Surveying dealers who sell and hire to land surveyors and construction crews need a robotic total station: a tripod instrument that measures angles and distances, finds a reflecting prism and follows it. One person must be able to run a job alone, working at the instrument or walking with the prism, so the main screen and keys have to go along. When the radio is out of use, aiming and focusing by hand must still be possible.

The instrument stands in rain, dust and frost all day, is carried between stations by one hand, and shares its tripods and levelling bases with the targets that crews already own. External power and data leads must not wind up as it turns.

The maker is an optical instrument works. Its injection moulds may have no more than one side core each, and optical adjustment is done by hand at a few benches.

| Need | Target or limit |
|---|---|
| Yearly volume | 2,000 |
| Mass, ready to work | 8 kg at most |
| Width, depth, height in use | 240 x 280 x 480 mm at most |
| Angle accuracy | 1 arc second |
| Range to one prism | 2,500 m |
| Turning speed, both axes | 100 deg/s, endless |
| Telescope | at least 25 times, focus from 2 m |
| Sky | straight up must be visible |
| Battery | 11.1 V nominal, 6.5 h at a mean 8.5 W |
| External supply | 12 V |
| Protection and temperature | IP65, -20 to +50 C |
| Tripod head out of level | up to 4 degrees |
| Tripod screw | 5/8-11 UNC |
| Levelling base | three 11 mm studs on a 60 mm circle |
| Tilt axis above the base's seat | 196 mm |

**Design reasoning**

**What one arc second asks for**

One arc second is 0.0003 mm at a radius of 60 mm. No gear or bearing holds that by itself, so each axis must be measured at the axis, and the drive must add neither backlash nor side load. The other load cases are plainer: starting and stopping the turning mass, a hand on the keys, carrying by the handle, and frost that shrinks aluminium on to steel.

**Two uprights and a telescope that swings right through**

A single upright would be lighter, but its two bearings would sit perhaps 25 mm apart. A bearing error of 0.005 mm then tilts the axis by 41 arc seconds. With a bearing in each of two uprights, 109 mm apart, it is 9, and measuring in both faces removes most of that. I take the fork.

The telescope is 68 mm wide in a 74 mm gap. Its eyepiece end sweeps √(100.5² + 11²) = 101.1 mm, and the fork's floor lies 102.5 mm below the axis. That leaves 1.4 mm, or 0.8 mm with the eyepiece screwed fully out. It is tight, and the casting's tolerance has yet to be taken off it, but a lower floor would take room from the boards' leads and the plummet, because the 196 mm axis height is fixed.

A handle straight above the axis would hide the zenith. I set its bar 45 mm toward the observer, so the grip's edge stays 29.5 mm from the vertical axis and a 40 mm beam passes. The handle still hides a band of sky behind the zenith; turning the instrument round uncovers it.

**Turning without gears**

A worm of 100:1 would run at 1,670 rpm for 100 deg/s. Backlash of 0.01 mm at 30 mm radius is 69 arc seconds, within which the servo would hunt. So both axes get the same direct drive. Sixteen magnets and a soft steel ring form one cup on the shaft, and an ironless winding of 60 mm mean diameter stands between them, with 0.5 mm air gaps. On the vertical axis the cup stands still and the winding turns with the fork. With no iron in the winding there is no cogging.

The winding gives 0.14 N m/A x 1.5 A = 0.21 N m; I rate the drive at 0.2 peak and 0.08 continuous.

- Azimuth: about 5.8 kg at an estimated 0.08 m radius of gyration is 0.037 kg m². Reaching 100 deg/s in 0.5 s takes 0.13 N m, plus about 0.02 of drag.
- Elevation: 2 kg at about 0.065 m needs 0.03 N m for the same start, plus up to 0.02 of imbalance, which a brass weight trims.

The motor is also the clamp; there is no brake. The trigger beside the knobs therefore clicks at 1.4 N: 1.4 x 0.044 m = 0.06 N m, within the continuous rating.

**Reading the angle**

Each steel ring carries a chromed glass disc, read by two 24-bit heads set 180 degrees apart, so that an off-centre disc cancels out. One step is 1,296,000 / 2²⁴ = 0.08 arc seconds. A liquid tilt sensor stands on the vertical axis and corrects what levelling leaves.

**Bearings that survive frost**

The vertical axis has a 6005 bearing below and a 6002 above on a stainless spindle; the tilt axis has two 6002. On each axis one outer ring is fixed and the other slides under a wave spring, with 0.008 mm of play. In aluminium that play would close: 32 mm x 11 x 10⁻⁶ x 40 K = 0.014 mm at -20 C. The sliding rings therefore run in ground stainless 420, while the fixed tilt bearing sits in an aluminium housing.

**One telescope for eye, laser and tracker**

Separate apertures would need aligning at every distance. A splitter cube behind one 50 mm objective sends red light up to the distance meter and infrared down to the tracker, and lets the rest through to the eye. Eccentric pins shift both modules on to the cross hair.

The objective (105 mm) and focus lens (-64 mm) act as 266 mm, and with a 9 mm eyepiece give 266 / 9 = 29.6 times. Focusing at 2 m moves the focus lens about 7 mm to the rear, where 13 are free. Its stepper pushes 1.5 N. With the telescope upright, the carriage's weight is about 0.5 N and its sprung balls, with the bores that rub opposite them, add 4 x 0.8 x 0.2 = 0.6 N.

**Levelling and locking on the tripod**

The three foot screws stand 106 mm apart. Four degrees needs 106 x tan 4° = 7.4 mm; they have 10. Their hardened balls sit in hardened V seats under spring plates. A half turn of a knob swings a steel ring on to the cones of the studs' heads, and a wave spring above it then draws the instrument down with 300 N. At the seat's 40 mm radius this resists 300 x 40 / 330 = 36 N sideways at the grip.

**Power and leads**

6.5 h x 8.5 W is 55.3 Wh. Six cells of 2.5 Ah would hold 55.5, with nothing left for the diode, age or frost. I take cells of 3.4 Ah in the same case: 11.1 V x 6.8 Ah is 75.5 Wh, or 72 behind the diode, which takes up to 0.5 V. Aged to 80 %, the pack still runs for 72 x 0.8 / 8.5 = 6.8 h. It stands in a hinged door in the left cover. The external sockets sit on the fixed base, and a slip ring carries supply and data up, so those leads stay still; a lead in a port on the dock would turn with the instrument. Of the six ways, two a pole carry power, and two carry RS-232 against the supply's minus. The peak of 4.2 A puts 2.1 A on each power way, which is rated for 2.5. A second slip ring serves the telescope. Internal leads cross in a tunnel under the fork.

**A screen that lifts off**

A fixed screen plus a separate handheld would mean two full interfaces. One controller hangs on a sloping dock instead, hooked over a tongue and held by a sprung catch. It takes its power through the dock. Off it, a small backup cell would only let it sleep, so two cells of 3.7 V and 1.9 Ah are taped inside its back, with a radio beside them to reach the instrument. Screen, board and radio need 0.5 + 0.5 + 0.8 = 1.8 W, or 2 W with the converter's loss, and the cells' 14.1 Wh last 7 h. They charge in the dock above freezing and on external power only, as the main pack's reserve is for age and frost. At 2 W and 85 % that takes 14.1 / 1.7 = 8.3 h, overnight with the screen off. A small front display with three keys remains on the instrument. Three jog knobs on the right turn both axes and focus.

**How 2,000 a year shapes the pieces**

Milling the fork from solid means a block of 138 x 130 x 236 mm, over 11 kg. I die-cast it in A380, with the telescope body, tribrach, foot plate and handle legs, leave 0.5 to 1 mm on the milled faces, and bore both tilt seats in line from one side. Shafts and seats are turned. Covers are PC-ABS with 2 mm walls and about 1 degree of draft; slanted holes are drilled in jigs, which keeps side cores out of all but the door latch and the grip, which take one each. Keys are silicone, and the side covers' gaskets are die-cut foam.

Bearings, optics, modules, windings, discs and slip rings are bought.

**Carrying it**

Each handle leg takes half of 72 N on a 94 mm overhang: 3.4 N m. Its M6 screw works on about 14.5 mm, so it pulls 233 N, or 35 MPa at three times the weight, where even soft stainless (A2-50) yields at 210. The cast legs' bending and the threads in the fork have still to be worked out.

**Building and opening it**

Base, spindle, hub, azimuth drive and tilt sensor form one unit. The telescope is built and aligned separately, lowered into the fork and held by its trunnions. Six screws from below join fork and hub. The plummet, dock, covers and handle follow, then tribrach and controller. Four screws a side open the uprights, one for the handle's cap and three for the cover under it; the plummet comes out through the front once two set screws are slack.

**Check against the brief**

| Target | Verdict |
|---|---|
| 2,000 a year | Not shown: castings and moulds suit it, but 2,000 / 250 days = 8 a day must pass the few benches, so the adjusting time has to be worked out; not costed |
| Main screen and keys in use at the prism | Met by calculation for 7 h, with new cells at room temperature; missed for a full day in frost; the radio's reach is to be tested |
| 8 kg | To be weighed: an estimated 7.3 kg, over my own first budget of 6.6, and before any larger pack for frost |
| 240 x 280 x 480 mm | Met: about 216 x 245 x 433, aerial up, feet and plummet fully out |
| 1 arc second | To be tested; reading step 0.08. What both faces leave of the tilt axis's 9 must be worked out first |
| 2,500 m | To be tested with the bought distance meter |
| Finding and following a prism | To be tested with the bought tracker |
| Aiming and focusing by hand, without radio | Met: three knobs, wired to the main board |
| 100 deg/s, endless | Met by calculation: rated 115 deg/s, slip rings, no end stops |
| 25 times, 2 m | Met: 29.6 times, 7 of 13 mm used |
| Straight up visible | Missed by eye, as the eyepiece then stands 2 mm above the fork's floor; met for laser, tracker and camera, with 9.5 mm beside the beam. The controller's screen then shows the camera's picture. Five pictures a second, of 320 x 240 points at 1 bit a point, are 0.38 Mbit/s; whether the telescope's slip ring can carry them has to be tested |
| 11.1 V, 6.5 h at 8.5 W | Met by calculation at room temperature: 72 / 8.5 = 8.5 h with a new pack, 6.8 h with an aged one, so close that the ageing has to be measured; missed in frost, until a pack is shown to give enough at -20 C |
| 12 V external | Met, through the base sockets |
| Leads that don't wind up | Met for power and data, at the base sockets |
| IP65, -20 to +50 C | To be tested |
| 4 degrees | Met: 5 |
| Tripod screw, studs, axis height | Met: 5/8-11, 11 mm on 60 mm, 196 mm |

The weak spots stay open. The battery has a reserve for age, but at -20 C it would have to give 55.3 / 72 = 77 %, or 96 % once aged. How much it does give has to be measured, and a thicker pack would need a deeper bay. The controller's cells have hardly any reserve for age or frost. The battery's door has no gasket, so water can enter the bay; the bay is a closed tub but for its contacts, which have a seal, and a vent with a membrane. If water still reaches the contacts in the test, the door needs a gasket. Without a brake, about 3 N on an outer controller key turns the instrument until the servo brings it back, so the keys must click at less. The cross hair has no lamp for night work; the dealers must be asked whether crews need one.

Besides the sums and tests above, two needs that the brief states still hold up the release. One is a full day's work in frost, for which the model that follows has no larger cells and no deeper bay. The other is the view of the zenith, until the slip ring has been tested with the camera's picture and the buyer has said whether a picture will do.

design.py (build123d, millimetres) builds the pieces and their assembly, and ends with product, the parts list, where each made piece names the folder of its shop programs. Its other words: bodies: what moves as one, the first standing still; joins: how the copies of a body hold; joints: a tree, each at 0 in the pose drawn; after: joints that move first; holds_by: the pair that keeps a setting, or hand, or load; lifted: off the floor for this move; stops: copies that meet at the end of a range; couples: gears, screws, belts and cables; followers: pushed along until they touch; springs: their two ends; cables: drawn only; order: each copy with the way it comes from, and how far; show: about six seconds of the product at work; comes_out: pulls right out; pushed: stays until it is moved on; limbs: a latch, tab or flap that bends as part of its piece; yearly: how many are made in a year; spec: the ratings, loads, sizes and flows of such a product; drives: what moves each axis; tools: tool points with their payload. Part 1 of 5:

FILE: design.py
"""Robotic total station with tribrach and docked controller: two gearless axes, a servo focus and three jog knobs."""
import functools
import math

from build123d import *

# Tribrach and base pieces have z = 0 at the tripod head; alidade and telescope pieces have their origin where the axes cross.

ADD, CUT, KEEP = Mode.ADD, Mode.SUBTRACT, Mode.INTERSECT
PITCH = {2: 0.4, 2.5: 0.45, 3: 0.5, 4: 0.7, 5: 0.8, 6: 1}  # ISO metric coarse
CLEARANCE = {2: 2.4, 2.5: 2.9, 3: 3.4, 4: 4.5, 6: 6.6}  # ISO 273 medium
COUNTERSINK = 2.24  # ISO 10642 head, in screw diameters
DRAFT, SHUT_OFF = 1, 3  # the second for a window's edges, along which the core shuts on the cavity
WALL, WALL_R = 2, 1  # mouldings, and the radius in their inside corners
PILOT_D, BOSS_D = 1.7, 4.6  # boss for a 2.2 mm thread-forming screw
BOARD_T = 1.6

# ---------------------------------------------------------------- main sizes
SEAT_Z = 46  # tribrach seat
AXIS_HEIGHT = 196
AXIS_Z = SEAT_Z + AXIS_HEIGHT
NOTCH_Z = -158
PRESS, SHANK_PRESS = 0.04, 0.06  # interference in a reamed seat, and of the spindle in its turned one
GASKET_T, FOAM_T, RUBBER_T = 0.8, 1.2, 1  # the gap that a gasket fills, and free thicknesses: foam is squeezed by a third, silicone by a fifth
GASKET_W, SWITCH_H, KEY_GAP = 3.2, 2.5, 0.3
KEY_RIM_W, KEY_SQUEEZE = 1.2, 0.6  # the sealing rim behind each key mat
SEAT_FIT, RING_FIT, SLIDE_FIT = 0.006, 0.02, 0.008  # k5 on a bearing's shaft, N7 round a fixed outer ring, G4 round one that slides
STOCK = 0.5  # on cast faces that are milled

# ---------------------------------------------------------------- tribrach
FOOT_R, FOOT_ANGLE = 61, 15
FOOT_PLATE_T, FOOT_TIP_R, FOOT_SIDE_R, FOOT_DECK = 11, 72, 60, 3.5
TRIPOD_D, TRIPOD_PITCH = 15.875, 25.4 / 11  # 5/8-11 UNC tripod screw
FOOT_D, FOOT_BALL_Z, FOOT_PLAY, FOOT_BOSS = 9, 9.3, 0.5, 16  # ball feet in V grooves
FOOT_SEAT_D, FOOT_SEAT_Z, FOOT_SEAT_TOP, DRAIN_D = 12, 3, 7.6, 3  # the hard seats that carry these grooves
LEAF_T, LEAF_SET, RETAINER_T, RETAINER_R, RETAINER_PITCH = 0.8, 0.3, 2.5, 44, 7.5
FOOT_THREAD, FOOT_PITCH, FOOT_TRAVEL = 8, 0.75, 10
WHEEL_D, WHEEL_Z, WHEEL_T, WHEEL_WALL = 36, 18, 11, 2.5
TRIBRACH_Z, TRIBRACH_TOP, TRIBRACH_DECK, NUT_D, NUT_TOP = 35, 57, 42, 14, 65
STUD_R, STUD_D, STUD_NECK, STUD_END = 30, 11, 7, 7.5
LOCK_Z, LOCK_T, LOCK_TURN, LOCK_SPIGOT, LOCK_R = 35.5, 2, 4.2, 36, 39.5
LOCK_LIFT, RING_SPRING = 0.3, (37, 47, 1.5)  # how far the studs lift the locking ring off its cover, against this spring
LOCK_ANGLE, CAM_Z, CAM_D, CAM_THROW, CAM_PIN = FOOT_ANGLE + 180, 37, 6, 1.65, 2.5
LEVEL_ANGLE, LEVEL_R, LEVEL_D = FOOT_ANGLE + 145, 54, 14
LEVEL_Z, LEVEL_H, LEVEL_PAD, LEVEL_FLOOR, LEVEL_SCREW_R = 50, 8, 1.2, 3.5, 4.2  # three screws draw the level down on an O-ring, and true it

# ---------------------------------------------------------------- base and azimuth bearings
BASE_D, BASE_BORE, BASE_FLOOR, BASE_RIM, SPINDLE_SHANK = 82, 72, 58, 70.5, 22
LOWER_BEARING, LOWER_BEARING_Z = (25, 47, 12), 59  # 6005
BEARING = (15, 32, 9)  # 6002, at the top of the spindle and on both trunnions
HUB_D, HUB_Z, HUB_SEAT, HUB_PILOT, HUB_BOSS, HUB_SCREW_R = 106, 71, 76, 90, 54, 49
SKIRT_Z, SKIRT_BORE, SLIP_BORE, SLIP_TOP = 68, 84, 52, 64.5
SEAL_FOOT, SEAL_FOOT_Z, SEAL_ROOM, SEAL_ROOM_Z, SEAL_LIP_D, SEAL_LIP_T, SEAL_SET = 75, 67, 80, 68.4, 78.8, 0.55, 0.3
LINER_D, LINER_BORE, LINER_FOOT = 34, 26, 7.5
PILLAR_R, PILLAR_D, PILLAR_L, PILLAR_SPRING = 41, 6, 46.3, 0.7
SOCKET_ANGLE, SOCKET_Z, SOCKET_PITCH, SOCKET_SLANT, SOCKET_AT = FOOT_ANGLE + 300, 63.7, 15, 25, (58.5, 58.5)
SOCKET_D, SOCKET_NOSE, SOCKET_L, SOCKET_FLATS, SOCKET_NUT_T = 7, 6, 10, 9, 2  # 16 long with its solder cups
SOCKET_WIDTH, SOCKET_EARS, SOCKET_BOTTOM, SOCKET_TOP = 29, 48, 51.5, 70.5

# ---------------------------------------------------------------- direct drive of both axes; heights from the sensor board's seat
AZIMUTH_DRIVE_Z, ELEVATION_DRIVE_X = 81, 46
NECK_D, SENSOR_D, SENSOR_SCREW_R, READ_R = 38, 88, 40.5, 24
BEARING_W, SPRING_T, SHIM_D, SHIM_T = 9, 0.8, 21, 1
HOLDER_D, HOLDER_BORE, HOLDER_MOUTH, WEB_W, WEB_TOP, HOLDER_TOP = 74, 69, 5, 19, 22, 27.5
MAGNETS, MAGNET_T, MAGNET_L, MAGNET_ARC = 16, 3, 12, 22.4  # the arcs close up to a ring, and so space themselves
WINDING_D, WINDING_T, WINDING_TOP, PEG_D = 62, 2, 17.4, 1.5
DISC_D, DISC_T, READ_HEAD = 54, 1.5, (7, 9, 2.4)
IRON_D, IRON_BORE, IRON_W, IRON_SCREW_R = 57, 47, 7, 26
SET_SCREW_W, FLAT_R, NUT_T, SHAFT_END, SHAFT_BORE, SHOULDER_D = 25, 7, 5, 33, 8, 18

# ---------------------------------------------------------------- tilt axis
TRUNNION_X, TRUNNION_D, TRUNNION_FLANGE, TRUNNION_SCREW_R, TRUNNION_SPIGOT = 33, 35, 39, 13.3, 12
HOUSING_X, HOUSING_PILOT, HOUSING_SCREW_R, HOUSING_PAD = 43, 40, 28, 68
FLOAT_X, FLOAT_END, FLOAT_BORE, FLOAT_BOSS, SLIP_SCREW_R, SLIP_RING_T = 45, 60, 9, 44, 19, 6.2
AXIS_SEAL = (SHOULDER_D, 26, 4)

# ---------------------------------------------------------------- frame
FRAME_X, GAP_X, FLOOR_Z, BOTTOM_Z, TOP_Z, HALF_DEPTH = 69, 37, -102.5, -167, 69, 65
FRAME_WALL, FRAME_PARTING, FRAME_DRAFT = 4.3, 10, 0.6
LEG_NOTCH_Y, LEG_NOTCH_Z = 49, 44  # step in the uprights that takes the handle's lips
SIDE = [(-HALF_DEPTH, BOTTOM_Z + 0.8, 7), (FRAME_PARTING, BOTTOM_Z, 100), (HALF_DEPTH, BOTTOM_Z + 0.6, 10), (HALF_DEPTH, -15, 1000), (55, TOP_Z - 0.6, 7),
        (2, TOP_Z, 200), (-59.5, 65, 14), (-HALF_DEPTH, -10, 1400)]
SCOOP_X, SCOOP_Z = 48, -82
POST_X, POST_D = 50, 6.2
MAIN_BOARD, MAIN_AT, SERVO_BOARD, SERVO_AT = (92, 62), (0, -69), (44, 50), [(-24, -75), (24, -75)]
RADIO_AT = (-6, 47)
PLUMMET_ANGLE, PLUMMET_Z, PLUMMET_D, PLUMMET_HEAD = 67, -120.5, 12, 14
PLUMMET_SEAT, PLUMMET_SEAT_D, PLUMMET_LUG, PLUMMET_FLAT, PLUMMET_CLAMPS = (52, 67), 16, 11.5, 5.4, (56.5, 62.5)  # lengths from the vertical axis

# ---------------------------------------------------------------- side covers
COVER_X = FRAME_X + GASKET_T
COVER_RISE, COVER_TILT, COVER_EDGE = 21.2, 1.2, 4.5  # the outer face is 21.2 off the rim at axis height and leans in upward
COVER_SIDE = [(-HALF_DEPTH, BOTTOM_Z + 0.5, 8), (HALF_DEPTH, BOTTOM_Z + 0.5, 11), *SIDE[3:]]
COVER_FLANKS = [3, 15, 15, 3, 3, 6.5, 6.5]
GUARD_T, SEAM, GUARD_TOP = 1.8, 0.2, 55
BEAD_W, BEAD_H = 4, 0.8  # runs along the inner edge of each guard and on round its cap
GUARD_SIDE = [*COVER_SIDE[:3], (52.5, 90, 8), (-57.7, 90, 8), COVER_SIDE[-1]]
GUARD_FLANKS = [3, 15, 15, 3, 6.5, 6.5]
GREY_ZONE = [(-80, -140), (33.5, -140, 8), (33.5, -30, 600), (25.5, 100), (-80, 100)]
COVER_SCREWS = [(-45, 47), (44, 30), (-14, -156)]
COVER_SCREW_X, WELL_D = 84, 6.4
PAD_X, ENCODER_X, ENCODER_H, KNOB_X = 95, 89.5, 6.5, 95.5
KNOB_PAD = [(-35, -134, 5), (27.5, -134, 5), (27.5, -40, 300), (24.5, 34, 6), (-56, 34, 5), (-58.5, -29, 5), (-38, -32, 5)]
KNOBS = [(-31.5, 6), (-3.5, -42), (-3.5, -98)]  # focus, elevation, azimuth
SMALL_KNOB, LARGE_KNOB = (28, 11, 44), (39, 14, 60)  # diameter, height, ribs
TRIGGER = [(-47.5, -97, 1.2), (-40.5, -100, 1.2), (-41, -72, 1.2), (-47.5, -74.5, 1.2)]
BAY, BAY_X = (-51, 26, -128, 1), 72.6  # battery bay: y from, y to, z from, z to
BATTERY, BATTERY_KEY = (70, 117, 19.5), 8  # one corner is cut off, so that it goes in one way only
CRADLE_T, CRADLE_X, DOOR_OPEN = 2.2, 73.5, 35
CHEEK_R, LEDGE_R = 0.8, 0.6  # in the door's inside corners
DOOR, DOOR_X, DOOR_WALL, DOOR_RAMP = (-54.5, 30, -132.3, 5), 97.2, 3, 0.3
BATTERY_PAD, CONTACT_SEAL, CONTACT_SEAL_W = (40, 30, 3.1), (27, 11, 2), 2
HINGE, HINGE_D, KNUCKLE, LUG_T = (96.3, -135.5), 2, 44, 4  # the hinge stands outside the cover
LATCH_WIDTH, LATCH_STEM, LATCH_TRAVEL = 18, 10, 2
AERIAL_AT, AERIAL_Z, AERIAL_NUT, AERIAL_KNUCKLE, AERIAL_TOP = (-97, -6), 62, 1.6, 40, 183

# ---------------------------------------------------------------- handle
HANDLE = [(20, 30, 5), (59.7, 30, 5), (47.5, 125.5, 22), (-58.5, 149, 6), (-60.5, 122, 7), (17, 103, 18)]
CAP_RISE, CAP_TILT, CAP_FLANKS = 24.7, 3.6, [3, 14, 5, 6, 3, 5]
CAP_BEAD = [(-70, 129.5), (26, 106, 12), (28.5, 50), (33, 50), (30.5, 109.6, 16), (-70, 134.5)]
LEG_X, LEG_FOOT_Z, HOOD_X, HOOD_Y, HOOD_Z = 56, 88, 52, -44.5, 129.5
LEG_SCREW, CAP_SCREW, CAP_SCREW_X = (59, 59), (32, 104), 82
BAR_AT, BAR_D, BAR_X, BAR_SCREW_X = (-45, 134.5), 14, 63, 67.2
GRIP, GRIP_X, COLLAR_X = (33, 29), 51.5, 60.5

# ---------------------------------------------------------------- front panel
PANEL, PANEL_BACK = (-48.5, 48.5, -166.4, -107), HALF_DEPTH + GASKET_T
PANEL_Y = PANEL_BACK + 7
DISPLAY_AT, DISPLAY = (-13, -127), (35, 24)
PANEL_KEYS, PANEL_KEY = [(DISPLAY_AT[0] + 13 * k, -152) for k in (-1, 0, 1)], (10.5, 7.5)
PANEL_SCREWS, PANEL_TOP_SCREW = [(-42.5, -124), (42.5, -124), (-42.5, -152), (42.5, -152), (17.5, -152)], (17.7, -113)
PANEL_BOARD, PANEL_BOARD_AT, PANEL_BOARD_SCREWS = (50, 44), (-13, -136), [(-34, -144), (8, -144)]

# ---------------------------------------------------------------- dock and controller; u across, v up the slope, w out of the dock's face
SLOPE, DOCK_AT = 25, (-90.5, -155.7)
DOCK_X, DOCK_FOOT, DOCK_STEP, DOCK_TOP, TONGUE_TOP, TONGUE_W, DOCK_BAR = 68, -9, 20, 43, 47, 0.7, 4.5
DOCK_BACK, DOCK_NOTCH, DOCK_PIPS = -HALF_DEPTH - GASKET_T, (10, 4.5), [(-61, -3), (0, -1.5), (61, -3)]
DOCK_SHELF, DOCK_SCREWS = -159.3, [(x, z) for x in (-59, 59) for z in (-125, -143)]
CONTACTS = [(-37, 4), (37, 4)]
CATCH_WIDTH, CATCH_T, CATCH_V, CATCH_ROOT, CATCH_BARB = 22, 2, -12.4, -71.5, 1.8
CONTROLLER = [(-83.5, -43.5, 8), (0, -50.5, 400), (83.5, -43.5, 8), (88, 5, 600), (88, 57, 7), (-88, 57, 7), (-88, 5, 600)]
CONTROLLER_BACK, CONTROLLER_JOINT, CONTROLLER_FACE, CONTROLLER_FLANKS = 0.2, 9, 30, [4, 4, 1, 1, 8, 1, 1]
SCREEN_AT, SCREEN = (-22.5, 0), (73, 55)
KEYS = ([((34 + 12.3 * c, 29.5 - 11.7 * r), 9.4, 6.2) for r in range(4) for c in range(3) if (r, c) != (3, 2)] + [((59.7, -5.6), 7.4, 6.2)]
        + [((71, 23.4 - 11.7 * r), 7.6, 6.4) for r in range(3)] + [((29.7, -18 - 11.4 * r), 7.4, 7.4) for r in range(2)] + [((62.6, -23.7), 7.2, 19)])
STYLUS_V, STYLUS_DEPTH = 46.5, 0.8
CURSOR_AT, CURSOR_D, POWER_AT, POWER_KEY = (46.2, -23.7), 20.6, (-76, 23.6), 6.5
SHELL_SCREWS = [(way * x, v) for x, v in ((78, 38), (26, 42.5), (77, -33), (26, -40.3)) for way in (-1, 1)]
KEY_BOARD_W, KEY_BOARD_SCREWS = 21, [(-69, -22), (-69, 12), (21, 28), (21, -9), (21, -32), (72.5, -14), (71, 33)]
HOOK_T, HOOK_SCREWS, KEEPER_SCREWS = 1, [(x, 50.5) for x in (-45, 0, 45)], [(-9, -20.5), (9, -20.5)]
CELL, CELLS, LINK, LINK_AT = (54, 34, 10.5), [(-44, -18.6), (44, -18.6)], (44, 20, 6), (46, 24)  # the controller's own cells and radio

# ---------------------------------------------------------------- sockets on the boards
MAIN_PLUGS = {"tilt sensor": (-28, 24), "tilt ring": (-8, 24), "battery": (12.5, 24), "radio": (29, 24), "base ring": (-24.3, -24), "azimuth": (-3.5, -24), "knobs": (12.5, -24), "elevation": (28.5, -24),
              "panel": (-40.5, 0), "dock right": (40.5, 14), "dock left": (40.5, 0.5)}
SERVO_PLUGS, SENSOR_PLUG = {"main": (0, -11), "sensor": (0, 21)}, (38, 0)
KNOB_PLUG, PANEL_PLUG, DISPLAY_PLUG, SCREEN_PLUG = (5, -70), (-13, -133), (-13, -120), (-22.5, 27)
SCOPE_PLUGS = {"ring": (-14, 0), "meter": (14, 18), "motor": (14, -22), "tracker": (0, -38)}

# ---------------------------------------------------------------- telescope
SCOPE_X, SCOPE_Y, SCOPE_HEIGHT = 34, 75.5, 88
TOP_COVER, BOTTOM_COVER = (84.5, 15.4), (78, 5.9)  # crest, and its drop toward both ends
SCOPE_PLAN = [(-SCOPE_X, 1.5 - SCOPE_Y, 4.5), (0, -SCOPE_Y, 300), (SCOPE_X, 1.5 - SCOPE_Y, 4.5), (SCOPE_X, SCOPE_Y - 1.5, 4.5), (0, SCOPE_Y, 300), (-SCOPE_X, SCOPE_Y - 1.5, 4.5)]
SCOPE_FLANKS = [11, 11, 5.4, 11, 11, 5.4]
SCOPE_SEAM, SCOPE_TONGUE = 42, 50.5
SCOPE_ROOM, DECK_Z, DECK_T = (29.6, 68), -15, 3.5  # to the milled seats
SCOPE_SCREWS = [(x, y) for x in (-22.5, 22.5) for y in (-57, 57)]
MODULE_SCREWS, METER_Z, TRACKER_Z = [(x, y) for x in (-23.5, 23.5) for y in (-36, 36)], 20, -22
ADJUSTERS, ADJUSTER_SHANK, ADJUSTER_HEAD, ADJUSTER_THROW = [(23.5, 28), (-23.5, 28), (-23.5, -28)], 3, 5, 0.6
OBJECTIVE_Y, OBJECTIVE_END, OBJECTIVE_D, OBJECTIVE_SEAT, LENS_D, LENS_Y = 79, 94, 58, 54, 50, 73
WINDOW, WINDOW_Z, WINDOW_Y = (26, 14), -38.5, 83
EYE_X, EYE_PLATE, EYE_PLATE_Y, EYE_COLLAR, EYE_END = -10, (57, 47), -79.5, 33, -100.5
SIGHT_L, SIGHT_Z, SIGHT_SUNK, SIGHT_FOOT, SIGHT_SCREWS = 31, 4.6, 1.1, 1.8, [(-6.3, -9), (6.3, 9)]
LABEL_FIELD = (-24, 24, -52, -30)
CROWN_CAPS, CROWN_CAP_D = [(16, 48), (-15, 30)], 9  # two round caps, moulded on
FOCUS_Y, FOCUS_ROOM, FOCUS_TRAVEL, FOCUS_X, FOCUS_WIDTH = -14, 34, 16, 14, 39


# ---------------------------------------------------------------- sketch and feature tools
def fillets(corners):
    """For each corner (u, v, radius): where its arc starts, its middle, its end and its centre."""
    arcs = []
    for before, corner, after in zip(corners[-1:] + corners[:-1], corners, corners[1:] + corners[:1]):
        at, radius = Vector(*corner[:2]), corner[2] if len(corner) > 2 else 0
        back, on = (Vector(*before[:2]) - at).normalized(), (Vector(*after[:2]) - at).normalized()
        if not radius:
            arcs.append((at, None, at, None))
            continue
        half, inward = math.radians(back.get_angle(on)) / 2, (back + on).normalized()
        centre, reach = at + inward * (radius / math.sin(half)), radius / math.tan(half)
        arcs.append((at + back * reach, centre - inward * radius, at + on * reach, centre))
    return arcs


def outline(corners):
    """The face inside a polygon whose corners are rounded."""
    arcs, edges = fillets(corners), []
    for (start, middle, end, _), following in zip(arcs, arcs[1:] + arcs[:1]):
        if middle is not None:
            edges.append(Edge.make_three_point_arc(start, middle, end))
        edges.append(Edge.make_line(end, following[0]))
    return Face(Wire(edges))


def inset(corners, by, least=0.3, concentric=True):
    """An anticlockwise polygon with its sides moved inward; by is one distance, or one for the side after each corner."""
    by = list(by) if isinstance(by, (list, tuple)) else [by] * len(corners)
    moved = []
    for k, corner in enumerate(corners):
        at = Vector(*corner[:2])
        come, go = (at - Vector(*corners[k - 1][:2])).normalized(), (Vector(*corners[(k + 1) % len(corners)][:2]) - at).normalized()
        turn = come.cross(go).Z
        at += (go * by[k - 1] - come * by[k]) / turn
        radius = corner[2] if len(corner) > 2 else 0
        if radius and concentric:
            radius = max(radius - math.copysign(1, turn) * min(by[k - 1], by[k]), least)
        moved.append((at.X, at.Y, radius))
    return moved


def oblong(u0, u1, v0, v1, radius=0):
    return [(u0, v0, radius), (u1, v0, radius), (u1, v1, radius), (u0, v1, radius)]


def centred(width, height, radius=0, at=(0, 0)):
    return oblong(at[0] - width / 2, at[0] + width / 2, at[1] - height / 2, at[1] + height / 2, radius)


def symmetric(half):
    """The whole polygon from its right half, which runs upward."""
    return half + [(-c[0], *c[1:]) for c in reversed(half) if c[0]]


def polar(radius, angle):
    return radius * math.cos(math.radians(angle)), radius * math.sin(math.radians(angle))


def ring_of(radius, count, first=0):
    return [polar(radius, first + 360 * k / count) for k in range(count)]


def lean(depth, draft=DRAFT):
    return abs(depth) * math.tan(math.radians(draft))


def side(x):
    """Sketch plane across x: u is y, v is z."""
    return Plane.YZ.offset(x)


def across(y):
    """Sketch plane across y, facing the eyepiece: u is x, v is z."""
    return Plane.XZ.offset(-y)


def level(z):
    return Plane.XY.offset(z)


def prism(plane, corners, depth, draft=0):
    """An outline extruded from its plane, narrowing by the draft."""
    if not draft:
        return Solid.extrude(plane * outline(corners), plane.z_dir * depth)
    far = inset(corners, lean(depth, draft))
    return Solid.make_loft([(plane * outline(corners)).outer_wire(), (plane.offset(depth) * outline(far)).outer_wire()], ruled=True)


def rods(plane, places, d, depth, draft=0, end_d=None):
    """Round posts or holes from a plane, narrowing by the draft or to a given diameter."""
    end_d = d - 2 * lean(depth, draft) if end_d is None else end_d
    feet = [Plane(plane.from_local_coords((u, v, 0)), x_dir=plane.x_dir, z_dir=plane.z_dir * math.copysign(1, depth)) for u, v in places]
    return [Solid.make_cylinder(d / 2, abs(depth), foot) if end_d == d else Solid.make_cone(d / 2, end_d / 2, abs(depth), foot) for foot in feet]


def dome(plane, corners, height, flanks, edge, wall=0, bulge=0.29, tilt=0, past=0):
    """A crowned body over an outline: its sides curve in by the flanks and end in a rounded edge. With a wall, the room inside it."""
    flanks = list(flanks) if isinstance(flanks, (list, tuple)) else [flanks] * len(corners)
    sections = []
    for share, spread in ((0, 0), (0.5, bulge), (1, 1)):
        rim = inset(inset(corners, wall), [f * spread for f in flanks], concentric=False)
        rise = ((abs(height) - wall) * share - past * (1 - share)) * math.copysign(1, height)
        sections.append((plane.offset(rise) * (Rot(tilt * share, 0, 0) * outline(rim))).outer_wire())
    body = Solid.make_loft(sections)
    top = body.faces().filter_by(GeomType.PLANE).sort_by(Axis(plane.origin, plane.z_dir * height))[-1]
    return body.fillet(max(edge - wall, 0.5), top.edges()) if edge else body


def pad(plane, corners, depth, draft=0, mode=ADD):
    add(prism(plane, corners, depth, draft), mode=mode)


def pocket(plane, corners, depth, draft=0):
    pad(plane, corners, depth, draft, CUT)


def posts(plane, places, d, depth, draft=0):
    add(rods(plane, places, d, depth, draft))


def holes(plane, places, d, depth, draft=0, end_d=None):
    add(rods(plane, places, d, depth, draft, end_d), mode=CUT)


def tapped(plane, places, size, depth):
    """Threads at their major diameter, with the tap drill running three pitches on."""
    holes(plane, places, size - PITCH[size], depth + math.copysign(3 * PITCH[size], depth))
    holes(plane, places, size, depth)


def cored(d, depth, draft, radius, hub=0):
    """The hollow of a round moulding, up from z = 0 and round a hub if there is one; the corners at its floor are rounded."""
    inner = [(hub, 0), (hub + 2 * lean(depth, draft), depth, radius)] if hub else [(0, 0), (0, depth)]
    turned([inner[0], (d, 0), (d - 2 * lean(depth, draft), depth, radius), inner[1]], mode=CUT)


def countersunk(plane, places, size, depth):
    holes(plane, places, CLEARANCE[size], depth)
    holes(plane, places, COUNTERSINK * size, math.copysign(COUNTERSINK * size - CLEARANCE[size], depth) / 2, end_d=CLEARANCE[size])


def press_bore(d, depth, start=0):
    """A straight moulded seat up from z = 0, with a lead-in."""
    holes(level(start), ORIGIN, d + 0.8, 0.4, end_d=d)
    holes(level(0), ORIGIN, d, depth)


def screw_bosses(plane, places, height, draft=0.6):
    """Cored bosses for thread-forming screws; the plane is their free end and the height runs to the wall."""
    posts(plane, places, BOSS_D, height + math.copysign(0.5, height), -draft)
    holes(plane, places, PILOT_D + 0.1, math.copysign(min(abs(height) + 0.6, 8), height), draft)


def foam_ring(outside, width=GASKET_W, thickness=FOAM_T):
    """A gasket cut from self-adhesive foam, at its free thickness."""
    with BuildPart() as gasket:
        pad(level(0), outside, thickness)
        pocket(level(0), inset(outside, width, 0.5), thickness)
    return gasket.part


def key_rim(plane, corners, depth):
    """A closed rim behind a key's web, at its free height: the board squeezes it by a tenth, and so seals the web on to the wall all round its holes."""
    depth += math.copysign(KEY_SQUEEZE, depth)
    add(prism(plane, corners, depth, DRAFT) - prism(plane, inset(corners, KEY_RIM_W, 0.5), depth, -DRAFT))


def turned(profile, plane=Plane.XZ, mode=ADD):
    """Revolves a profile of (diameter, height) about the plane's second axis."""
    revolve(plane * outline([(p[0] / 2, *p[1:]) for p in profile]), Axis(plane.origin, plane.y_dir), mode=mode)


def tube(bore, outside, start, end):
    return [(bore, start), (outside, start), (outside, end), (bore, end)]


def chamfered(profile):
    """The plain points of a turned profile whose corners (diameter, height, size) are chamfered."""
    points = []
    for before, corner, after in zip(profile[-1:] + profile[:-1], profile, profile[1:] + profile[:1]):
        at = Vector(corner[0] / 2, corner[1])
        ends = [at + (Vector(p[0] / 2, p[1]) - at).normalized() * corner[2] for p in (before, after)] if len(corner) > 2 else [at]
        points += [(2 * p.X, p.Y) for p in ends]
    return points


def lathe_piece(profile):
    with BuildPart() as piece:
        turned(chamfered(profile))
    return piece.part


def radial(angle, z=0, radius=0):
    """Sketch plane that faces outward from the vertical axis; v is up."""
    return Plane((*polar(radius, angle), z), x_dir=(*polar(1, angle + 90), 0), z_dir=(*polar(1, angle), 0))


def spun(points, angle):
    cos, sin = polar(1, angle)
    return [(p[0] * cos - p[1] * sin, p[0] * sin + p[1] * cos, *p[2:]) for p in points]


def around(at, places):
    return [(at[0] + u, at[1] + v, *more) for u, v, *more in places]


def thrice(points, first=FOOT_ANGLE):
    return [p for k in range(3) for p in spun(points, first + 120 * k)]


def ribbed(d, count, depth, skip=0):
    """A circle with V grooves; with skip, they stand in groups of four with plain lands between."""
    points = []
    for k in range(count):
        step = 360 / count
        if skip and k % (4 + skip) >= 4:
            points.append(polar(d / 2 - depth * 0.7, (k + 0.3) * step))
        else:
            points += [polar(d / 2, k * step), polar(d / 2, (k + 0.4) * step), polar(d / 2 - depth, (k + 0.7) * step)]
    return points


def seats(plane, places, way=-1):
    """Where screws stand whose shanks point along the plane's normal (way = 1) or against it."""
    return [Plane(plane.from_local_coords((u, v, 0)), x_dir=plane.x_dir, z_dir=plane.z_dir * -way).location for u, v in places]


ORIGIN = [(0, 0)]


# ---------------------------------------------------------------- tribrach
FEET = ring_of(FOOT_R, 3, FOOT_ANGLE)
STUDS = ring_of(STUD_R, 3, FOOT_ANGLE)
FOOT_PLAN = thrice([(FOOT_TIP_R, -7.5, 1), (FOOT_TIP_R, 7.5, 1), (*polar(FOOT_SIDE_R + 17.5, 60), 88)])
RETAINER_SCREWS = [(RETAINER_R, RETAINER_PITCH * way) for way in (-1, 1)]
GROOVE_Z = FOOT_BALL_Z - FOOT_D / math.sqrt(2)  # root of a 90 degree V that carries the ball
FOOT_HOLES = (level(FOOT_PLATE_T), thrice(RETAINER_SCREWS), CLEARANCE[2.5], -FOOT_DECK)
TRIPOD_TOP, FOOT_NECK, GROOVE_W = FOOT_PLATE_T + 2, 5, 12
FOOT_SEAT_BORES = (level(FOOT_PLATE_T), FEET, FOOT_SEAT_D, FOOT_SEAT_Z - FOOT_PLATE_T)
FOOT_DRAINS = (level(FOOT_SEAT_Z), FEET, DRAIN_D, -FOOT_SEAT_Z)
FOOT_NOTCH = spun([(42, -5, 2), (80, -17), (80, 17), (42, 5, 2)], FOOT_ANGLE + 60)
FOOT_SEAT = [(DRAIN_D, FOOT_SEAT_Z), (FOOT_SEAT_D + PRESS, FOOT_SEAT_Z, 0.4), (FOOT_SEAT_D + PRESS, FOOT_SEAT_TOP), (DRAIN_D, FOOT_SEAT_TOP)]


def foot_groove():
    """A radial V with conical ends: the feet draw together in it as the tribrach leans."""
    half = [(0, GROOVE_Z), (GROOVE_W / 2, GROOVE_Z + GROOVE_W / 2), (0, GROOVE_Z + GROOVE_W / 2)]
    with BuildPart() as groove:
        pad(side(-FOOT_PLAY), symmetric(half), 2 * FOOT_PLAY)
        for way in (1, -1):
            turned([(2 * r, z) for r, z in half], Plane.XZ.shift_origin((way * FOOT_PLAY, 0, 0)))
    return groove.part


def foot_plate_casting():
    with BuildPart() as plate:
        pad(level(0), FOOT_PLAN, FOOT_PLATE_T, 1.5)
        turned([(0, 9), (70, 9), (70, TRIPOD_TOP - 1), (44, TRIPOD_TOP), (0, TRIPOD_TOP)])
        pocket(level(0), inset(FOOT_PLAN, FOOT_DECK, 1.5), FOOT_PLATE_T - FOOT_DECK, 3)
        posts(level(0), ORIGIN, 24, 9, -3)
        posts(level(0.6), FEET, FOOT_BOSS, 7.4, -3)
        within = prism(level(0), inset(FOOT_PLAN, FOOT_DECK / 2, 1.5), FOOT_PLATE_T)
        for k in range(3):  # each foot's boss runs into its tip
            add(prism(level(0.6), spun(oblong(FOOT_R + 3, FOOT_TIP_R + 5, -25, 25), FOOT_ANGLE + 120 * k), 7.4, -3) & within)
        holes(level(FOOT_PLATE_T), FEET, FOOT_SEAT_D - 1, FOOT_SEAT_Z + STOCK - FOOT_PLATE_T, 2)
        add(prism(level(0), inset(FOOT_NOTCH, -FOOT_DECK), FOOT_PLATE_T - 1, -3) & within)
        pocket(level(0), FOOT_NOTCH, FOOT_PLATE_T, -1.5)
        holes(level(0), ORIGIN, 12.6, TRIPOD_TOP, 1.5)
    return plate.part


def make_foot_plate():
    with BuildPart() as plate:
        add(foot_plate_casting())
        holes(level(0), ORIGIN, TRIPOD_D, TRIPOD_TOP)
        for hole in (FOOT_SEAT_BORES, FOOT_DRAINS, FOOT_HOLES):
            holes(*hole)
    return plate.part


def make_foot_seat():
    """Hardened like the foot's ball, so that both bear 1900 MPa without a dent; it is pressed in with its groove radial, and drains through the plate."""
    with BuildPart() as seat:
        turned(chamfered(FOOT_SEAT))
        add(foot_groove(), mode=CUT)
    return seat.part


def make_retainer():
    """Clamps the root of a spring plate."""
    with BuildPart() as bar:
        pad(level(0), centred(8, 24, 2, (RETAINER_R, 0)), RETAINER_T)
        holes(level(0), RETAINER_SCREWS, 2.5, RETAINER_T)
    return bar.part


def make_spring_plate():
    """A forked leaf that a foot's shoulder lifts by 0.3: it presses the ball into its groove with 65 N."""
    with BuildPart() as leaf:
        with BuildSketch():
            add(outline([(RETAINER_R - 4, -12, 2), (RETAINER_R + 7, -12, 6), (FOOT_R + 6, -7.5, 2), (FOOT_R + 6, 7.5, 2), (RETAINER_R + 7, 12, 6), (RETAINER_R - 4, 12, 2)]))
            with Locations((FOOT_R + 5.5, 0)):
                SlotCenterToCenter(12, FORK_W, mode=CUT)
        extrude(amount=LEAF_T)
        holes(level(0), RETAINER_SCREWS, CLEARANCE[2.5], LEAF_T)
    return leaf.part


FOOT_TIP, NECK_TOP, WHEEL_TOP, FORK_W = FOOT_BALL_Z - FOOT_D / 2, FOOT_PLATE_T + 3.2, WHEEL_Z + WHEEL_T, FOOT_NECK + 0.8
NUT_Z, NUT_WAIST, NUT_JAWS, NUT_SHOULDER, NUT_ROOM = TRIBRACH_Z - 4, 11, 47, 49, 10  # inside the body
LEVELLING_LOW = WHEEL_TOP - NUT_Z
SCREW_TOP, STOP_DEPTH = NUT_SHOULDER + LEVELLING_LOW + FOOT_TRAVEL, 7.5
# The foot is a hardened ball with a sloping shoulder, so that it leans 5 degrees in its groove; the wheel's seat is knurled.
FOOT_SCREW = [(0, FOOT_TIP), (FOOT_D, FOOT_BALL_Z), (FOOT_D, FOOT_PLATE_T - 0.5), (FOOT_NECK, FOOT_PLATE_T + LEAF_SET + 0.2), (FOOT_NECK, NECK_TOP), (FOOT_D + 0.07, NECK_TOP),
              (FOOT_D + 0.07, WHEEL_TOP, 0.3), (6.8, WHEEL_TOP), (6.8, WHEEL_TOP + 2), (FOOT_THREAD, WHEEL_TOP + 2), (FOOT_THREAD, SCREW_TOP, 0.6), (0, SCREW_TOP)]
FOOT_NUT = [(FOOT_THREAD, NUT_Z), (18, NUT_Z, 0.4), (18, TRIBRACH_Z), (NUT_WAIST, TRIBRACH_Z), (NUT_WAIST, NUT_JAWS), (NUT_D + PRESS, NUT_JAWS), (NUT_D + PRESS, TRIBRACH_TOP), (NUT_D - 0.4, TRIBRACH_TOP + 1),
            (NUT_D - 0.4, NUT_TOP, 0.4), (NUT_ROOM, NUT_TOP), (NUT_ROOM, NUT_SHOULDER), (FOOT_THREAD, NUT_SHOULDER)]
NUT_SLIT = (level(NUT_Z), centred(20, 1), NUT_JAWS - NUT_Z)


def make_foot_screw():
    with BuildPart() as screw:
        turned(chamfered([(0, FOOT_BALL_Z), *FOOT_SCREW[1:]]))
        with Locations((0, 0, FOOT_BALL_Z)):
            Sphere(FOOT_D / 2, arc_size2=0, align=(Align.CENTER, Align.CENTER, Align.MAX))
        tapped(level(SCREW_TOP), ORIGIN, 4, -STOP_DEPTH)  # for the screw whose flange stops the travel
    return screw.part


def make_foot_nut():
    """Pressed in at its top and slit below: a set screw in the body closes the jaws until the thread has no play."""
    with BuildPart() as nut:
        turned(chamfered(FOOT_NUT))
        pocket(*NUT_SLIT)
    return nut.part


WHEEL_BORE = (level(WHEEL_T), ORIGIN, FOOT_D, -WHEEL_T)


def foot_wheel_moulding():
    with BuildPart() as wheel:
        pad(level(0), ribbed(WHEEL_D, 48, 1, skip=4), WHEEL_T, DRAFT)
        cored(WHEEL_D - 6.5, WHEEL_T - WHEEL_WALL, DRAFT, WHEEL_WALL / 2, FOOT_D + 4.5)
        holes(level(0), ORIGIN, FOOT_D - 0.4, WHEEL_T, DRAFT)
    return wheel.part


def make_foot_wheel():
    with BuildPart() as wheel:
        add(foot_wheel_moulding())
        holes(*WHEEL_BORE)
    return wheel.part


TRIBRACH_PLAN = thrice([(49, -14, 12), (FOOT_R + 11.5, -11, 10), (FOOT_R + 11.5, 11, 10), (49, 14, 12), (*polar(61, 60), 50)])
LOBE_HOLLOWS = [spun([(47.3, -10.5, 1.5), (53, -9.5, 1.5), (51.8, 0, 20), (53, 9.5, 1.5), (47.3, 10.5, 1.5)], FOOT_ANGLE + 120 * k) for k in range(3)]
LOCK_TOP, LOCK_FLOOR = LOCK_Z + LOCK_T, LOCK_Z - LOCK_LIFT
LOCK_BACK = LOCK_TOP + 0.4  # bosses that back the ring under a load beyond its spring's
SEAT_FACE = (level(SEAT_Z + STOCK), ORIGIN, BASE_D + 2, -STOCK)
CENTRE_HOLE = (level(SEAT_Z), ORIGIN, 24, LOCK_Z - SEAT_Z - 0.5)  # the plummet looks through here
NUT_BORES = (level(TRIBRACH_TOP), FEET, NUT_D, TRIBRACH_Z - TRIBRACH_TOP)
STUD_HOLES = (level(SEAT_Z), STUDS, STUD_D + 0.1, LOCK_TOP - SEAT_Z)
LOCK_TAPS = (level(LOCK_FLOOR), ring_of(14.8, 3, FOOT_ANGLE + 60), 2.5, 6)
CAM = radial(LOCK_ANGLE, CAM_Z)
CAM_INNER, CAM_OUTER = 43.5, 53
CAM_BORE = (CAM.offset(CAM_OUTER), ORIGIN, CAM_D, CAM_INNER - CAM_OUTER - 1)
LEVEL_AT, LEVEL_SCREWS = [polar(LEVEL_R, LEVEL_ANGLE)], ring_of(LEVEL_SCREW_R, 3, LEVEL_ANGLE)
LEVEL_HOLES = (level(LEVEL_Z - LEVEL_PAD - LEVEL_FLOOR), around(LEVEL_AT[0], LEVEL_SCREWS), CLEARANCE[2], LEVEL_FLOOR)
SOCKET_NOTCH = spun(oblong(40, 60, -SOCKET_WIDTH / 2 - 1, SOCKET_WIDTH / 2 + 1), SOCKET_ANGLE)
STOP_PIN_D, STOP_PIN_L, STOP_PIN_R, STOP_REACH, DETENT_R, DETENT_L = 1.5, 8, 41.3, 5.5, 47.4, 6.5
DETENT_AT, DETENT_Z = [polar(DETENT_R, LOCK_ANGLE)], CAM_Z + CAM_D / 2 + 0.05
DETENT_WAY = (level(TRIBRACH_TOP), DETENT_AT, 3.2, DETENT_Z + DETENT_L + 1 - TRIBRACH_TOP)
DETENT_TAP = (level(DETENT_Z + DETENT_L + 1), DETENT_AT, 3, -DETENT_L - 2)
JAW_SCREW_L = 6
JAW_TAPS = [(radial(FOOT_ANGLE + 120 * k + 90, TRIBRACH_Z + 3.5).offset(NUT_WAIST / 2 + JAW_SCREW_L + 1), [(-FOOT_R, 0)], 3, -JAW_SCREW_L) for k in range(3)]


def tribrach_casting():
    height = TRIBRACH_TOP - TRIBRACH_Z
    with BuildPart() as body:
        pad(level(TRIBRACH_Z), TRIBRACH_PLAN, height, DRAFT)
        posts(level(TRIBRACH_Z), LEVEL_AT, LEVEL_D + 6, height, DRAFT)
        pad(level(TRIBRACH_Z), spun([(44, -16), (LEVEL_R + 5.5, -16), (LEVEL_R + 4, 4), (46, 16), (42, 14)], LEVEL_ANGLE), height, DRAFT)
        holes(level(TRIBRACH_TOP), LEVEL_AT, LEVEL_D + 0.9, LEVEL_Z - LEVEL_PAD - TRIBRACH_TOP, 2)
        holes(level(TRIBRACH_Z), LEVEL_AT, LEVEL_D, LEVEL_HOLES[0].origin.Z - TRIBRACH_Z, 2)
        pocket(level(TRIBRACH_TOP), SOCKET_NOTCH, SOCKET_BOTTOM - 1 - TRIBRACH_TOP, 3)
        holes(level(TRIBRACH_TOP), ORIGIN, BASE_D + 6, SEAT_Z - TRIBRACH_TOP, 3)
        holes(level(TRIBRACH_Z), ORIGIN, 2 * CAM_INNER + 1, TRIBRACH_DECK - TRIBRACH_Z, 3)
        pad(CAM.offset(CAM_INNER), [(-5.2, -5.5, 3), (5.2, -5.5, 3), (5.6, CAM_Z - TRIBRACH_Z - 4), (5.4, 5.5), (-5.4, 5.5), (-5.6, CAM_Z - TRIBRACH_Z - 4)], CAM_OUTER - CAM_INNER)
        pad(level(CAM_Z + STOP_PIN_D / 2), spun(oblong(LOCK_R + 0.7, CAM_INNER + 1, 3.4, 6.5, 0.5), LOCK_ANGLE), 5, -DRAFT)  # stops of the lock, shut and open
        pad(level(CAM_Z + STOP_PIN_D / 2), spun(oblong(LOCK_R + 0.7, CAM_INNER + 1, -6.5, -3.4, 0.5), LOCK_ANGLE), 5, -DRAFT)
        posts(level(SEAT_Z), ORIGIN, BASE_D + 1, STOCK)
        posts(level(LOCK_BACK), STUDS, STUD_D + 5, 5, -3)
        holes(level(LOCK_BACK), ORIGIN, RING_SPRING[1] + 1, RING_SPRING[2] - 0.4)
        posts(level(LOCK_TOP + RING_SPRING[2]), ORIGIN, RING_SPRING[1] + 1, 3.5, -3)
        posts(level(TRIBRACH_DECK), ORIGIN, LOCK_SPIGOT + 0.2, LOCK_FLOOR - TRIBRACH_DECK, DRAFT)
        holes(level(LOCK_FLOOR), ORIGIN, CENTRE_HOLE[2] - 1, TRIBRACH_DECK - LOCK_Z + 1, 2)
        holes(level(TRIBRACH_Z), FEET, NUT_D - 1, height, 1.2)
        for corners in LOBE_HOLLOWS:
            pocket(level(TRIBRACH_Z), corners, height - 4, 1.5)
    return body.part


def make_tribrach_body():
    with BuildPart() as body:
        add(tribrach_casting())
        holes(*SEAT_FACE)
        holes(*CENTRE_HOLE)
        holes(*NUT_BORES)
        holes(*STUD_HOLES)
        holes(*CAM_BORE)
        tapped(*LOCK_TAPS)
        for hole in (LEVEL_HOLES, DETENT_WAY, DETENT_TAP, *JAW_TAPS):
            holes(*hole)
    return body.part


def make_locking_ring():
    """Drawn shut: its holes stand off the studs, so that their edges lie in the studs' necks."""
    with BuildPart() as ring:
        with BuildSketch():
            Circle(LOCK_R)
            Circle(LOCK_SPIGOT / 2 + 0.15, mode=CUT)
            with Locations(*ring_of(STUD_R, 3, FOOT_ANGLE + LOCK_TURN)):
                Circle(STUD_D / 2 + 0.4, mode=CUT)
            add(outline(spun(oblong(35.5, 45, CAM_THROW - CAM_PIN / 2 - 0.55, CAM_THROW + CAM_PIN / 2 + 0.05, 0.5), LOCK_ANGLE)), mode=CUT)
        extrude(amount=LOCK_T)
    return ring.part


def make_lock_cover():
    with BuildPart() as cover:
        turned(tube(22, 46, 0, 1.5))
        holes(level(0), LOCK_TAPS[1], CLEARANCE[2.5], 1.5)
    return cover.part


CAM_JOURNAL, CAM_TIP, CAM_SHOULDER, CLIP_T, WASHER_GAP = CAM_D - 0.1, 36.3, 39.8, 0.7, 0.8
CAM_SHAFT = [(0, CAM_TIP), (CAM_JOURNAL, CAM_TIP), (CAM_JOURNAL, CAM_INNER - 0.8), (4, CAM_INNER - 0.8), (4, CAM_INNER), (CAM_JOURNAL, CAM_INNER), (CAM_JOURNAL, CAM_OUTER + 8, 0.5), (0, CAM_OUTER + 8)]
STOP_PIN_HOLE = (side(CAM_D / 2), [(0, STOP_PIN_R)], STOP_PIN_D, -CAM_D)
DETENT_FLAT, DETENT_END = CAM_JOURNAL / 2 - 0.35, DETENT_R + 1.2  # the detent's ball bears on one flat when shut, on the other when open


def make_lock_shaft():
    with BuildPart() as shaft:
        turned(chamfered(CAM_SHAFT))
        holes(level(CAM_TIP), ORIGIN, CAM_D, CAM_SHOULDER - CAM_TIP)
        posts(level(CAM_TIP), [(CAM_THROW, 0)], CAM_PIN, CAM_SHOULDER - CAM_TIP)  # the eccentric; its half turn passes below the axis, in the ring's notch
        holes(*STOP_PIN_HOLE)
        for way in (1, -1):
            pocket(level(CAM_TIP), centred(CAM_D, 2, 0, (0, way * (DETENT_FLAT + 1))), DETENT_END - CAM_TIP)
    return shaft.part


def make_lock_knob():
    with BuildPart() as knob:
        add(dome(level(0), centred(22, 13, 4), 11, 1.2, 1.5, bulge=0.4))
        for way in (-1, 1):
            pocket(level(0), centred(3.8, 8, 1.2, (way * 6.9, 0)), 8.5, DRAFT)
        press_bore(CAM_JOURNAL - 0.05, 8.5)
    return knob.part

# ---------------------------------------------------------------- base and azimuth hub
# The head's shoulder is a 15 degree cone. The locking ring climbs it and lifts off its cover, so that its spring draws the base down with 300 N; the cone takes up 0.2 either way.
STUD = [(0, -13.8), (STUD_D, -13.8, 1.2), (STUD_D, LOCK_Z - SEAT_Z - 0.48), (STUD_NECK, LOCK_Z - SEAT_Z + 0.055), (STUD_NECK, LOCK_BACK - SEAT_Z + 0.5), (STUD_D, LOCK_BACK - SEAT_Z + 0.5), (STUD_D, 0),
        (3.9, 0), (3.9, 1.5), (5, 1.5), (5, STUD_END, 0.5), (0, STUD_END)]
TOMMY_HOLE = (side(STUD_D / 2), [(0, -4)], 3, -STUD_D)
BASE = [(SPINDLE_SHANK, SEAT_Z), (BASE_D, SEAT_Z, 1), (BASE_D, BASE_RIM, 0.4), (SEAL_ROOM, BASE_RIM), (SEAL_ROOM, SEAL_ROOM_Z), (SEAL_FOOT, SEAL_ROOM_Z, 0.3), (SEAL_FOOT, SEAL_FOOT_Z),
        (BASE_BORE, SEAL_FOOT_Z), (BASE_BORE, BASE_FLOOR), (SPINDLE_SHANK, BASE_FLOOR, 0.5)]
STUD_TAPS = (level(SEAT_Z), STUDS, 5, STUD_END + 1.2)
SOCKETS = radial(SOCKET_ANGLE, SOCKET_Z)
SOCKET_SCREWS, SOCKET_SEAT = [(-18.5, -1.5), (18.5, -1.5)], 44
SOCKET_SPOTS = (SOCKETS.offset(38), SOCKET_SCREWS, 4, -2.6)  # spot faces, on which the tap drills start square
SOCKET_TAPS = (SOCKET_SPOTS[0].offset(SOCKET_SPOTS[3]), SOCKET_SCREWS, 2.5, -6.4)
SOCKET_LEAD_D, SOCKET_LEAD_Z = 2.3, SOCKET_AT[1] + polar(SOCKET_L, SOCKET_SLANT)[1]
BASE_CABLE_HOLES = (radial(SOCKET_ANGLE, SOCKET_LEAD_Z, BASE_D / 2), [(way * SOCKET_PITCH / 2, 0) for way in (-1, 1)], 3, -6.5)


def make_stud():
    with BuildPart() as stud:
        turned(chamfered(STUD))
        holes(*TOMMY_HOLE)
    return stud.part


def make_base():
    with BuildPart() as base:
        turned(chamfered(BASE))
        tapped(*STUD_TAPS)
        holes(*SOCKET_SPOTS)
        holes(*SOCKET_TAPS)
        holes(*BASE_CABLE_HOLES)
    return base.part


SEAL_TIP_Z, SEAL_ROOT_Z, SEAL_LIP_RUN = HUB_Z + SEAL_SET, SEAL_ROOM_Z + 0.2, 2 * SEAL_LIP_T * math.sqrt(2)
SEAL_ROOT_D = SEAL_LIP_D - 2 * (SEAL_TIP_Z - SEAL_ROOT_Z)
AZIMUTH_SEAL = [(BASE_BORE - 0.4, SEAL_FOOT_Z), (SEAL_FOOT + 0.3, SEAL_FOOT_Z), (SEAL_FOOT + 0.3, SEAL_ROOT_Z), (SEAL_ROOT_D + SEAL_LIP_RUN, SEAL_ROOT_Z),
                (SEAL_LIP_D + SEAL_LIP_RUN / 2, SEAL_TIP_Z - SEAL_LIP_RUN / 4), (SEAL_LIP_D, SEAL_TIP_Z), (SEAL_ROOT_D, SEAL_ROOT_Z), (BASE_BORE - 0.4, SEAL_ROOT_Z)]


def make_azimuth_seal():
    """A thin 45 degree lip behind the labyrinth, drawn free: the hub bends it by 0.3 with 0.4 N all round, so that it drags 0.003 N m greased and 0.016 N m dry. Water from outside presses it shut."""
    return lathe_piece(AZIMUTH_SEAL)


def shaft_end(seat):
    """Profile from a 6002's shoulder to the end of an M15x1 thread, where the drive's seat is at the given height."""
    return [(SHOULDER_D, seat + BEARING_W, 0.3), (BEARING[0] + SEAT_FIT, seat + BEARING_W), (BEARING[0] + SEAT_FIT, seat + HOLDER_TOP - 1), (13.6, seat + HOLDER_TOP - 1), (13.6, seat + HOLDER_TOP + 1),
            (15, seat + HOLDER_TOP + 1), (15, seat + SHAFT_END, 0.7), (SHAFT_BORE, seat + SHAFT_END, 0.3)]


def shaft_flat(seat):
    return oblong(-5, 5, seat + SET_SCREW_W - 3, seat + SET_SCREW_W + 3)


SPINDLE = [(SHAFT_BORE, SEAT_Z + 0.5, 0.5), (SPINDLE_SHANK + SHANK_PRESS, SEAT_Z + 0.5, 0.8), (SPINDLE_SHANK + SHANK_PRESS, BASE_FLOOR), (30, BASE_FLOOR), (30, LOWER_BEARING_Z), (LOWER_BEARING[0] + SEAT_FIT, LOWER_BEARING_Z),
           (LOWER_BEARING[0] + SEAT_FIT, HUB_Z + 1, 0.6), (SHOULDER_D, HUB_Z + 1), *shaft_end(AZIMUTH_DRIVE_Z)]


def make_spindle():
    with BuildPart() as spindle:
        turned(chamfered(SPINDLE))
        pocket(side(FLAT_R), shaft_flat(AZIMUTH_DRIVE_Z), 2)
    return spindle.part


# The lower bearing's seat and the liner's are bored in one chucking.
HUB = [(LOWER_BEARING[1] - RING_FIT, LOWER_BEARING_Z + 0.5, 0.5), (SLIP_BORE, LOWER_BEARING_Z + 0.5, 0.5), (SLIP_BORE, SLIP_TOP), (HUB_BOSS, SLIP_TOP), (HUB_BOSS, SKIRT_Z),
       (HUB_PILOT, SKIRT_Z, 0.4), (HUB_PILOT, HUB_Z), (HUB_D, HUB_Z, 0.4), (HUB_D, HUB_SEAT, 0.4),
       (HUB_PILOT - 0.04, HUB_SEAT), (HUB_PILOT - 0.04, AZIMUTH_DRIVE_Z, 0.6), (LINER_D, AZIMUTH_DRIVE_Z, 0.4), (LINER_D, HUB_Z + 2), (41, HUB_Z + 2), (41, HUB_Z), (LOWER_BEARING[1] - RING_FIT, HUB_Z)]
HUB_SCREWS = ring_of(HUB_SCREW_R, 6, 30)
SENSOR_SCREWS = ring_of(SENSOR_SCREW_R, 4, 45)
HUB_SINKS = (level(HUB_Z), HUB_SCREWS, 3, HUB_SEAT - HUB_Z)
HUB_TAPS = (level(AZIMUTH_DRIVE_Z), SENSOR_SCREWS, 2.5, -5.5)
HUB_WAY_ANGLE, HUB_WAY_L = 45, 14  # the slip ring's lead climbs outward to the sensor board's notch
HUB_WAY = Plane((-31, 0, HUB_Z), x_dir=(0, 1, 0), z_dir=(-lean(1, HUB_WAY_ANGLE), 0, 1))
HUB_SPOT_AT = 10.5  # along that way lies a spot face, on which the drill starts square
HUB_SPOT = (HUB_WAY.offset(HUB_SPOT_AT + 7.5), ORIGIN, 7, -7.5)
HUB_CABLE_HOLE = (HUB_WAY.offset(HUB_SPOT_AT), ORIGIN, 5, -HUB_SPOT_AT - 2.5)
PILLARS = ring_of(PILLAR_R, 3, 30)
PILLAR_TAPS = (level(AZIMUTH_DRIVE_Z), PILLARS, 3, -6)
# The liner is the hub's steel neck. Only its thick foot is pressed in, 8 below the bearing, whose seat moves by less than 0.003:
# from -20 to +50 C the spring-loaded outer ring keeps its 0.008 of play, and slides.
LINER = [(LINER_BORE, -LINER_FOOT), (LINER_D + PRESS, -LINER_FOOT, 0.5), (LINER_D + PRESS, 0), (NECK_D, 0), (NECK_D, WEB_W - 1.5, 0.4), (BEARING[1] + SLIDE_FIT, WEB_W - 1.5, 0.4),
         (BEARING[1] + SLIDE_FIT, BEARING_W - SPRING_T), (LINER_BORE, BEARING_W - SPRING_T)]
# Three of these carry the tilt sensor on disc springs. Bearings and seats leave it 0.8 arc minutes off square to the axis;
# its three screws take that out by reversal (5 arc seconds a degree, 5 arc minutes either way), and are then locked.
PILLAR = [(0, -5), (3, -5, 0.4), (3, -1), (2.2, -1), (2.2, 0), (PILLAR_D, 0), (PILLAR_D, PILLAR_L), (0, PILLAR_L)]
PILLAR_TOMMY = (side(PILLAR_D / 2), [(0, PILLAR_L - 12)], 2, -PILLAR_D)


def make_bearing_liner():
    return lathe_piece(LINER)


def make_sensor_pillar():
    with BuildPart() as pillar:
        turned(chamfered(PILLAR))
        tapped(level(PILLAR_L), ORIGIN, 3, -5.5)
        holes(*PILLAR_TOMMY)
    return pillar.part


def make_hub():
    with BuildPart() as hub:
        turned(chamfered(HUB))
        turned(tube(HUB_BOSS, SKIRT_BORE, SKIRT_Z, HUB_Z), mode=CUT)  # labyrinth over the base's rim
        countersunk(*HUB_SINKS)
        tapped(*HUB_TAPS)
        tapped(*PILLAR_TAPS)
        holes(*HUB_SPOT)
        holes(*HUB_CABLE_HOLE)
    return hub.part


# The sockets go in from behind, where the side walls key their hexagons, and are nutted from outside.
SOCKET_FACE = Plane((SOCKET_AT[0], 0, SOCKET_AT[1]), x_dir=(0, 1, 0), z_dir=(polar(1, -SOCKET_SLANT)[0], 0, polar(1, -SOCKET_SLANT)[1]))
SOCKET_HOLES = (SOCKET_FACE, BASE_CABLE_HOLES[1], SOCKET_D + 0.1, -3)
SOCKET_SIDE = [(30, SOCKET_BOTTOM - 1), *((SOCKET_AT[0] + (z - SOCKET_AT[1]) * math.tan(math.radians(SOCKET_SLANT)), z, 1) for z in (SOCKET_BOTTOM - 1, SOCKET_TOP)), (30, SOCKET_TOP)]
BUNG, BUNG_X, BUNG_SQUEEZE = oblong(1.5 - SOCKET_WIDTH / 2, SOCKET_WIDTH / 2 - 1.5, SOCKET_BOTTOM + 1.5, SOCKET_TOP - 1.3, 1), 46.5, 0.9


def socket_form(wall=0):
    """The sockets' box, which hangs in the tribrach's notch, with an ear for each screw; or the room in the box."""
    with BuildPart() as form:
        pad(side(28), inset(oblong(-SOCKET_WIDTH / 2, SOCKET_WIDTH / 2, SOCKET_BOTTOM, SOCKET_TOP + 0.2, 3), wall), 38, 0.7)
        if not wall:
            pad(side(28), oblong(-SOCKET_EARS / 2, SOCKET_EARS / 2, TRIBRACH_TOP + 0.3, SOCKET_TOP + 0.2, 3), 38, 0.7)
        pad(across(30), inset(SOCKET_SIDE, [0, wall, -1, -wall]), 60, mode=KEEP)
    return form.part


def socket_moulding():
    with BuildPart() as housing:
        add(socket_form())
        add(socket_form(WALL), mode=CUT)
        pocket(side(BUNG_X), BUNG, -12, -FRAME_DRAFT)
        holes(level(50), ORIGIN, BASE_D, 30)
        holes(level(SKIRT_Z - 0.4), ORIGIN, HUB_PILOT + 1, 5)
        screws = [(u, v + SOCKET_Z) for u, v in SOCKET_SCREWS]
        for u, v in screws:
            pocket(side(SOCKET_SEAT - 3), oblong(u - 3, u + 3, v - 2.7, v + 4.6, 2), 25, -0.7)
        holes(side(SOCKET_SEAT), screws, CLEARANCE[2.5], -12)
    return housing.part


def make_socket_housing():
    with BuildPart() as housing:
        add(socket_moulding())
        holes(*SOCKET_HOLES)
    return housing.part


def make_socket_gasket():
    """A soft bung on a shoulder in the housing's mouth: the screws squeeze it on to the base by a seventh, so that it seals the holes there and grips both leads."""
    with BuildPart() as bung:
        pad(side(BUNG_X), BUNG, -12)
        holes(level(50), ORIGIN, BASE_D - 2 * BUNG_SQUEEZE, 30)
        holes(level(SKIRT_Z - 0.4), ORIGIN, HUB_PILOT + 1, 5)
        holes(side(BUNG_X), around((0, SOCKET_LEAD_Z), BASE_CABLE_HOLES[1]), SOCKET_LEAD_D + 0.1, -10)
    return bung.part
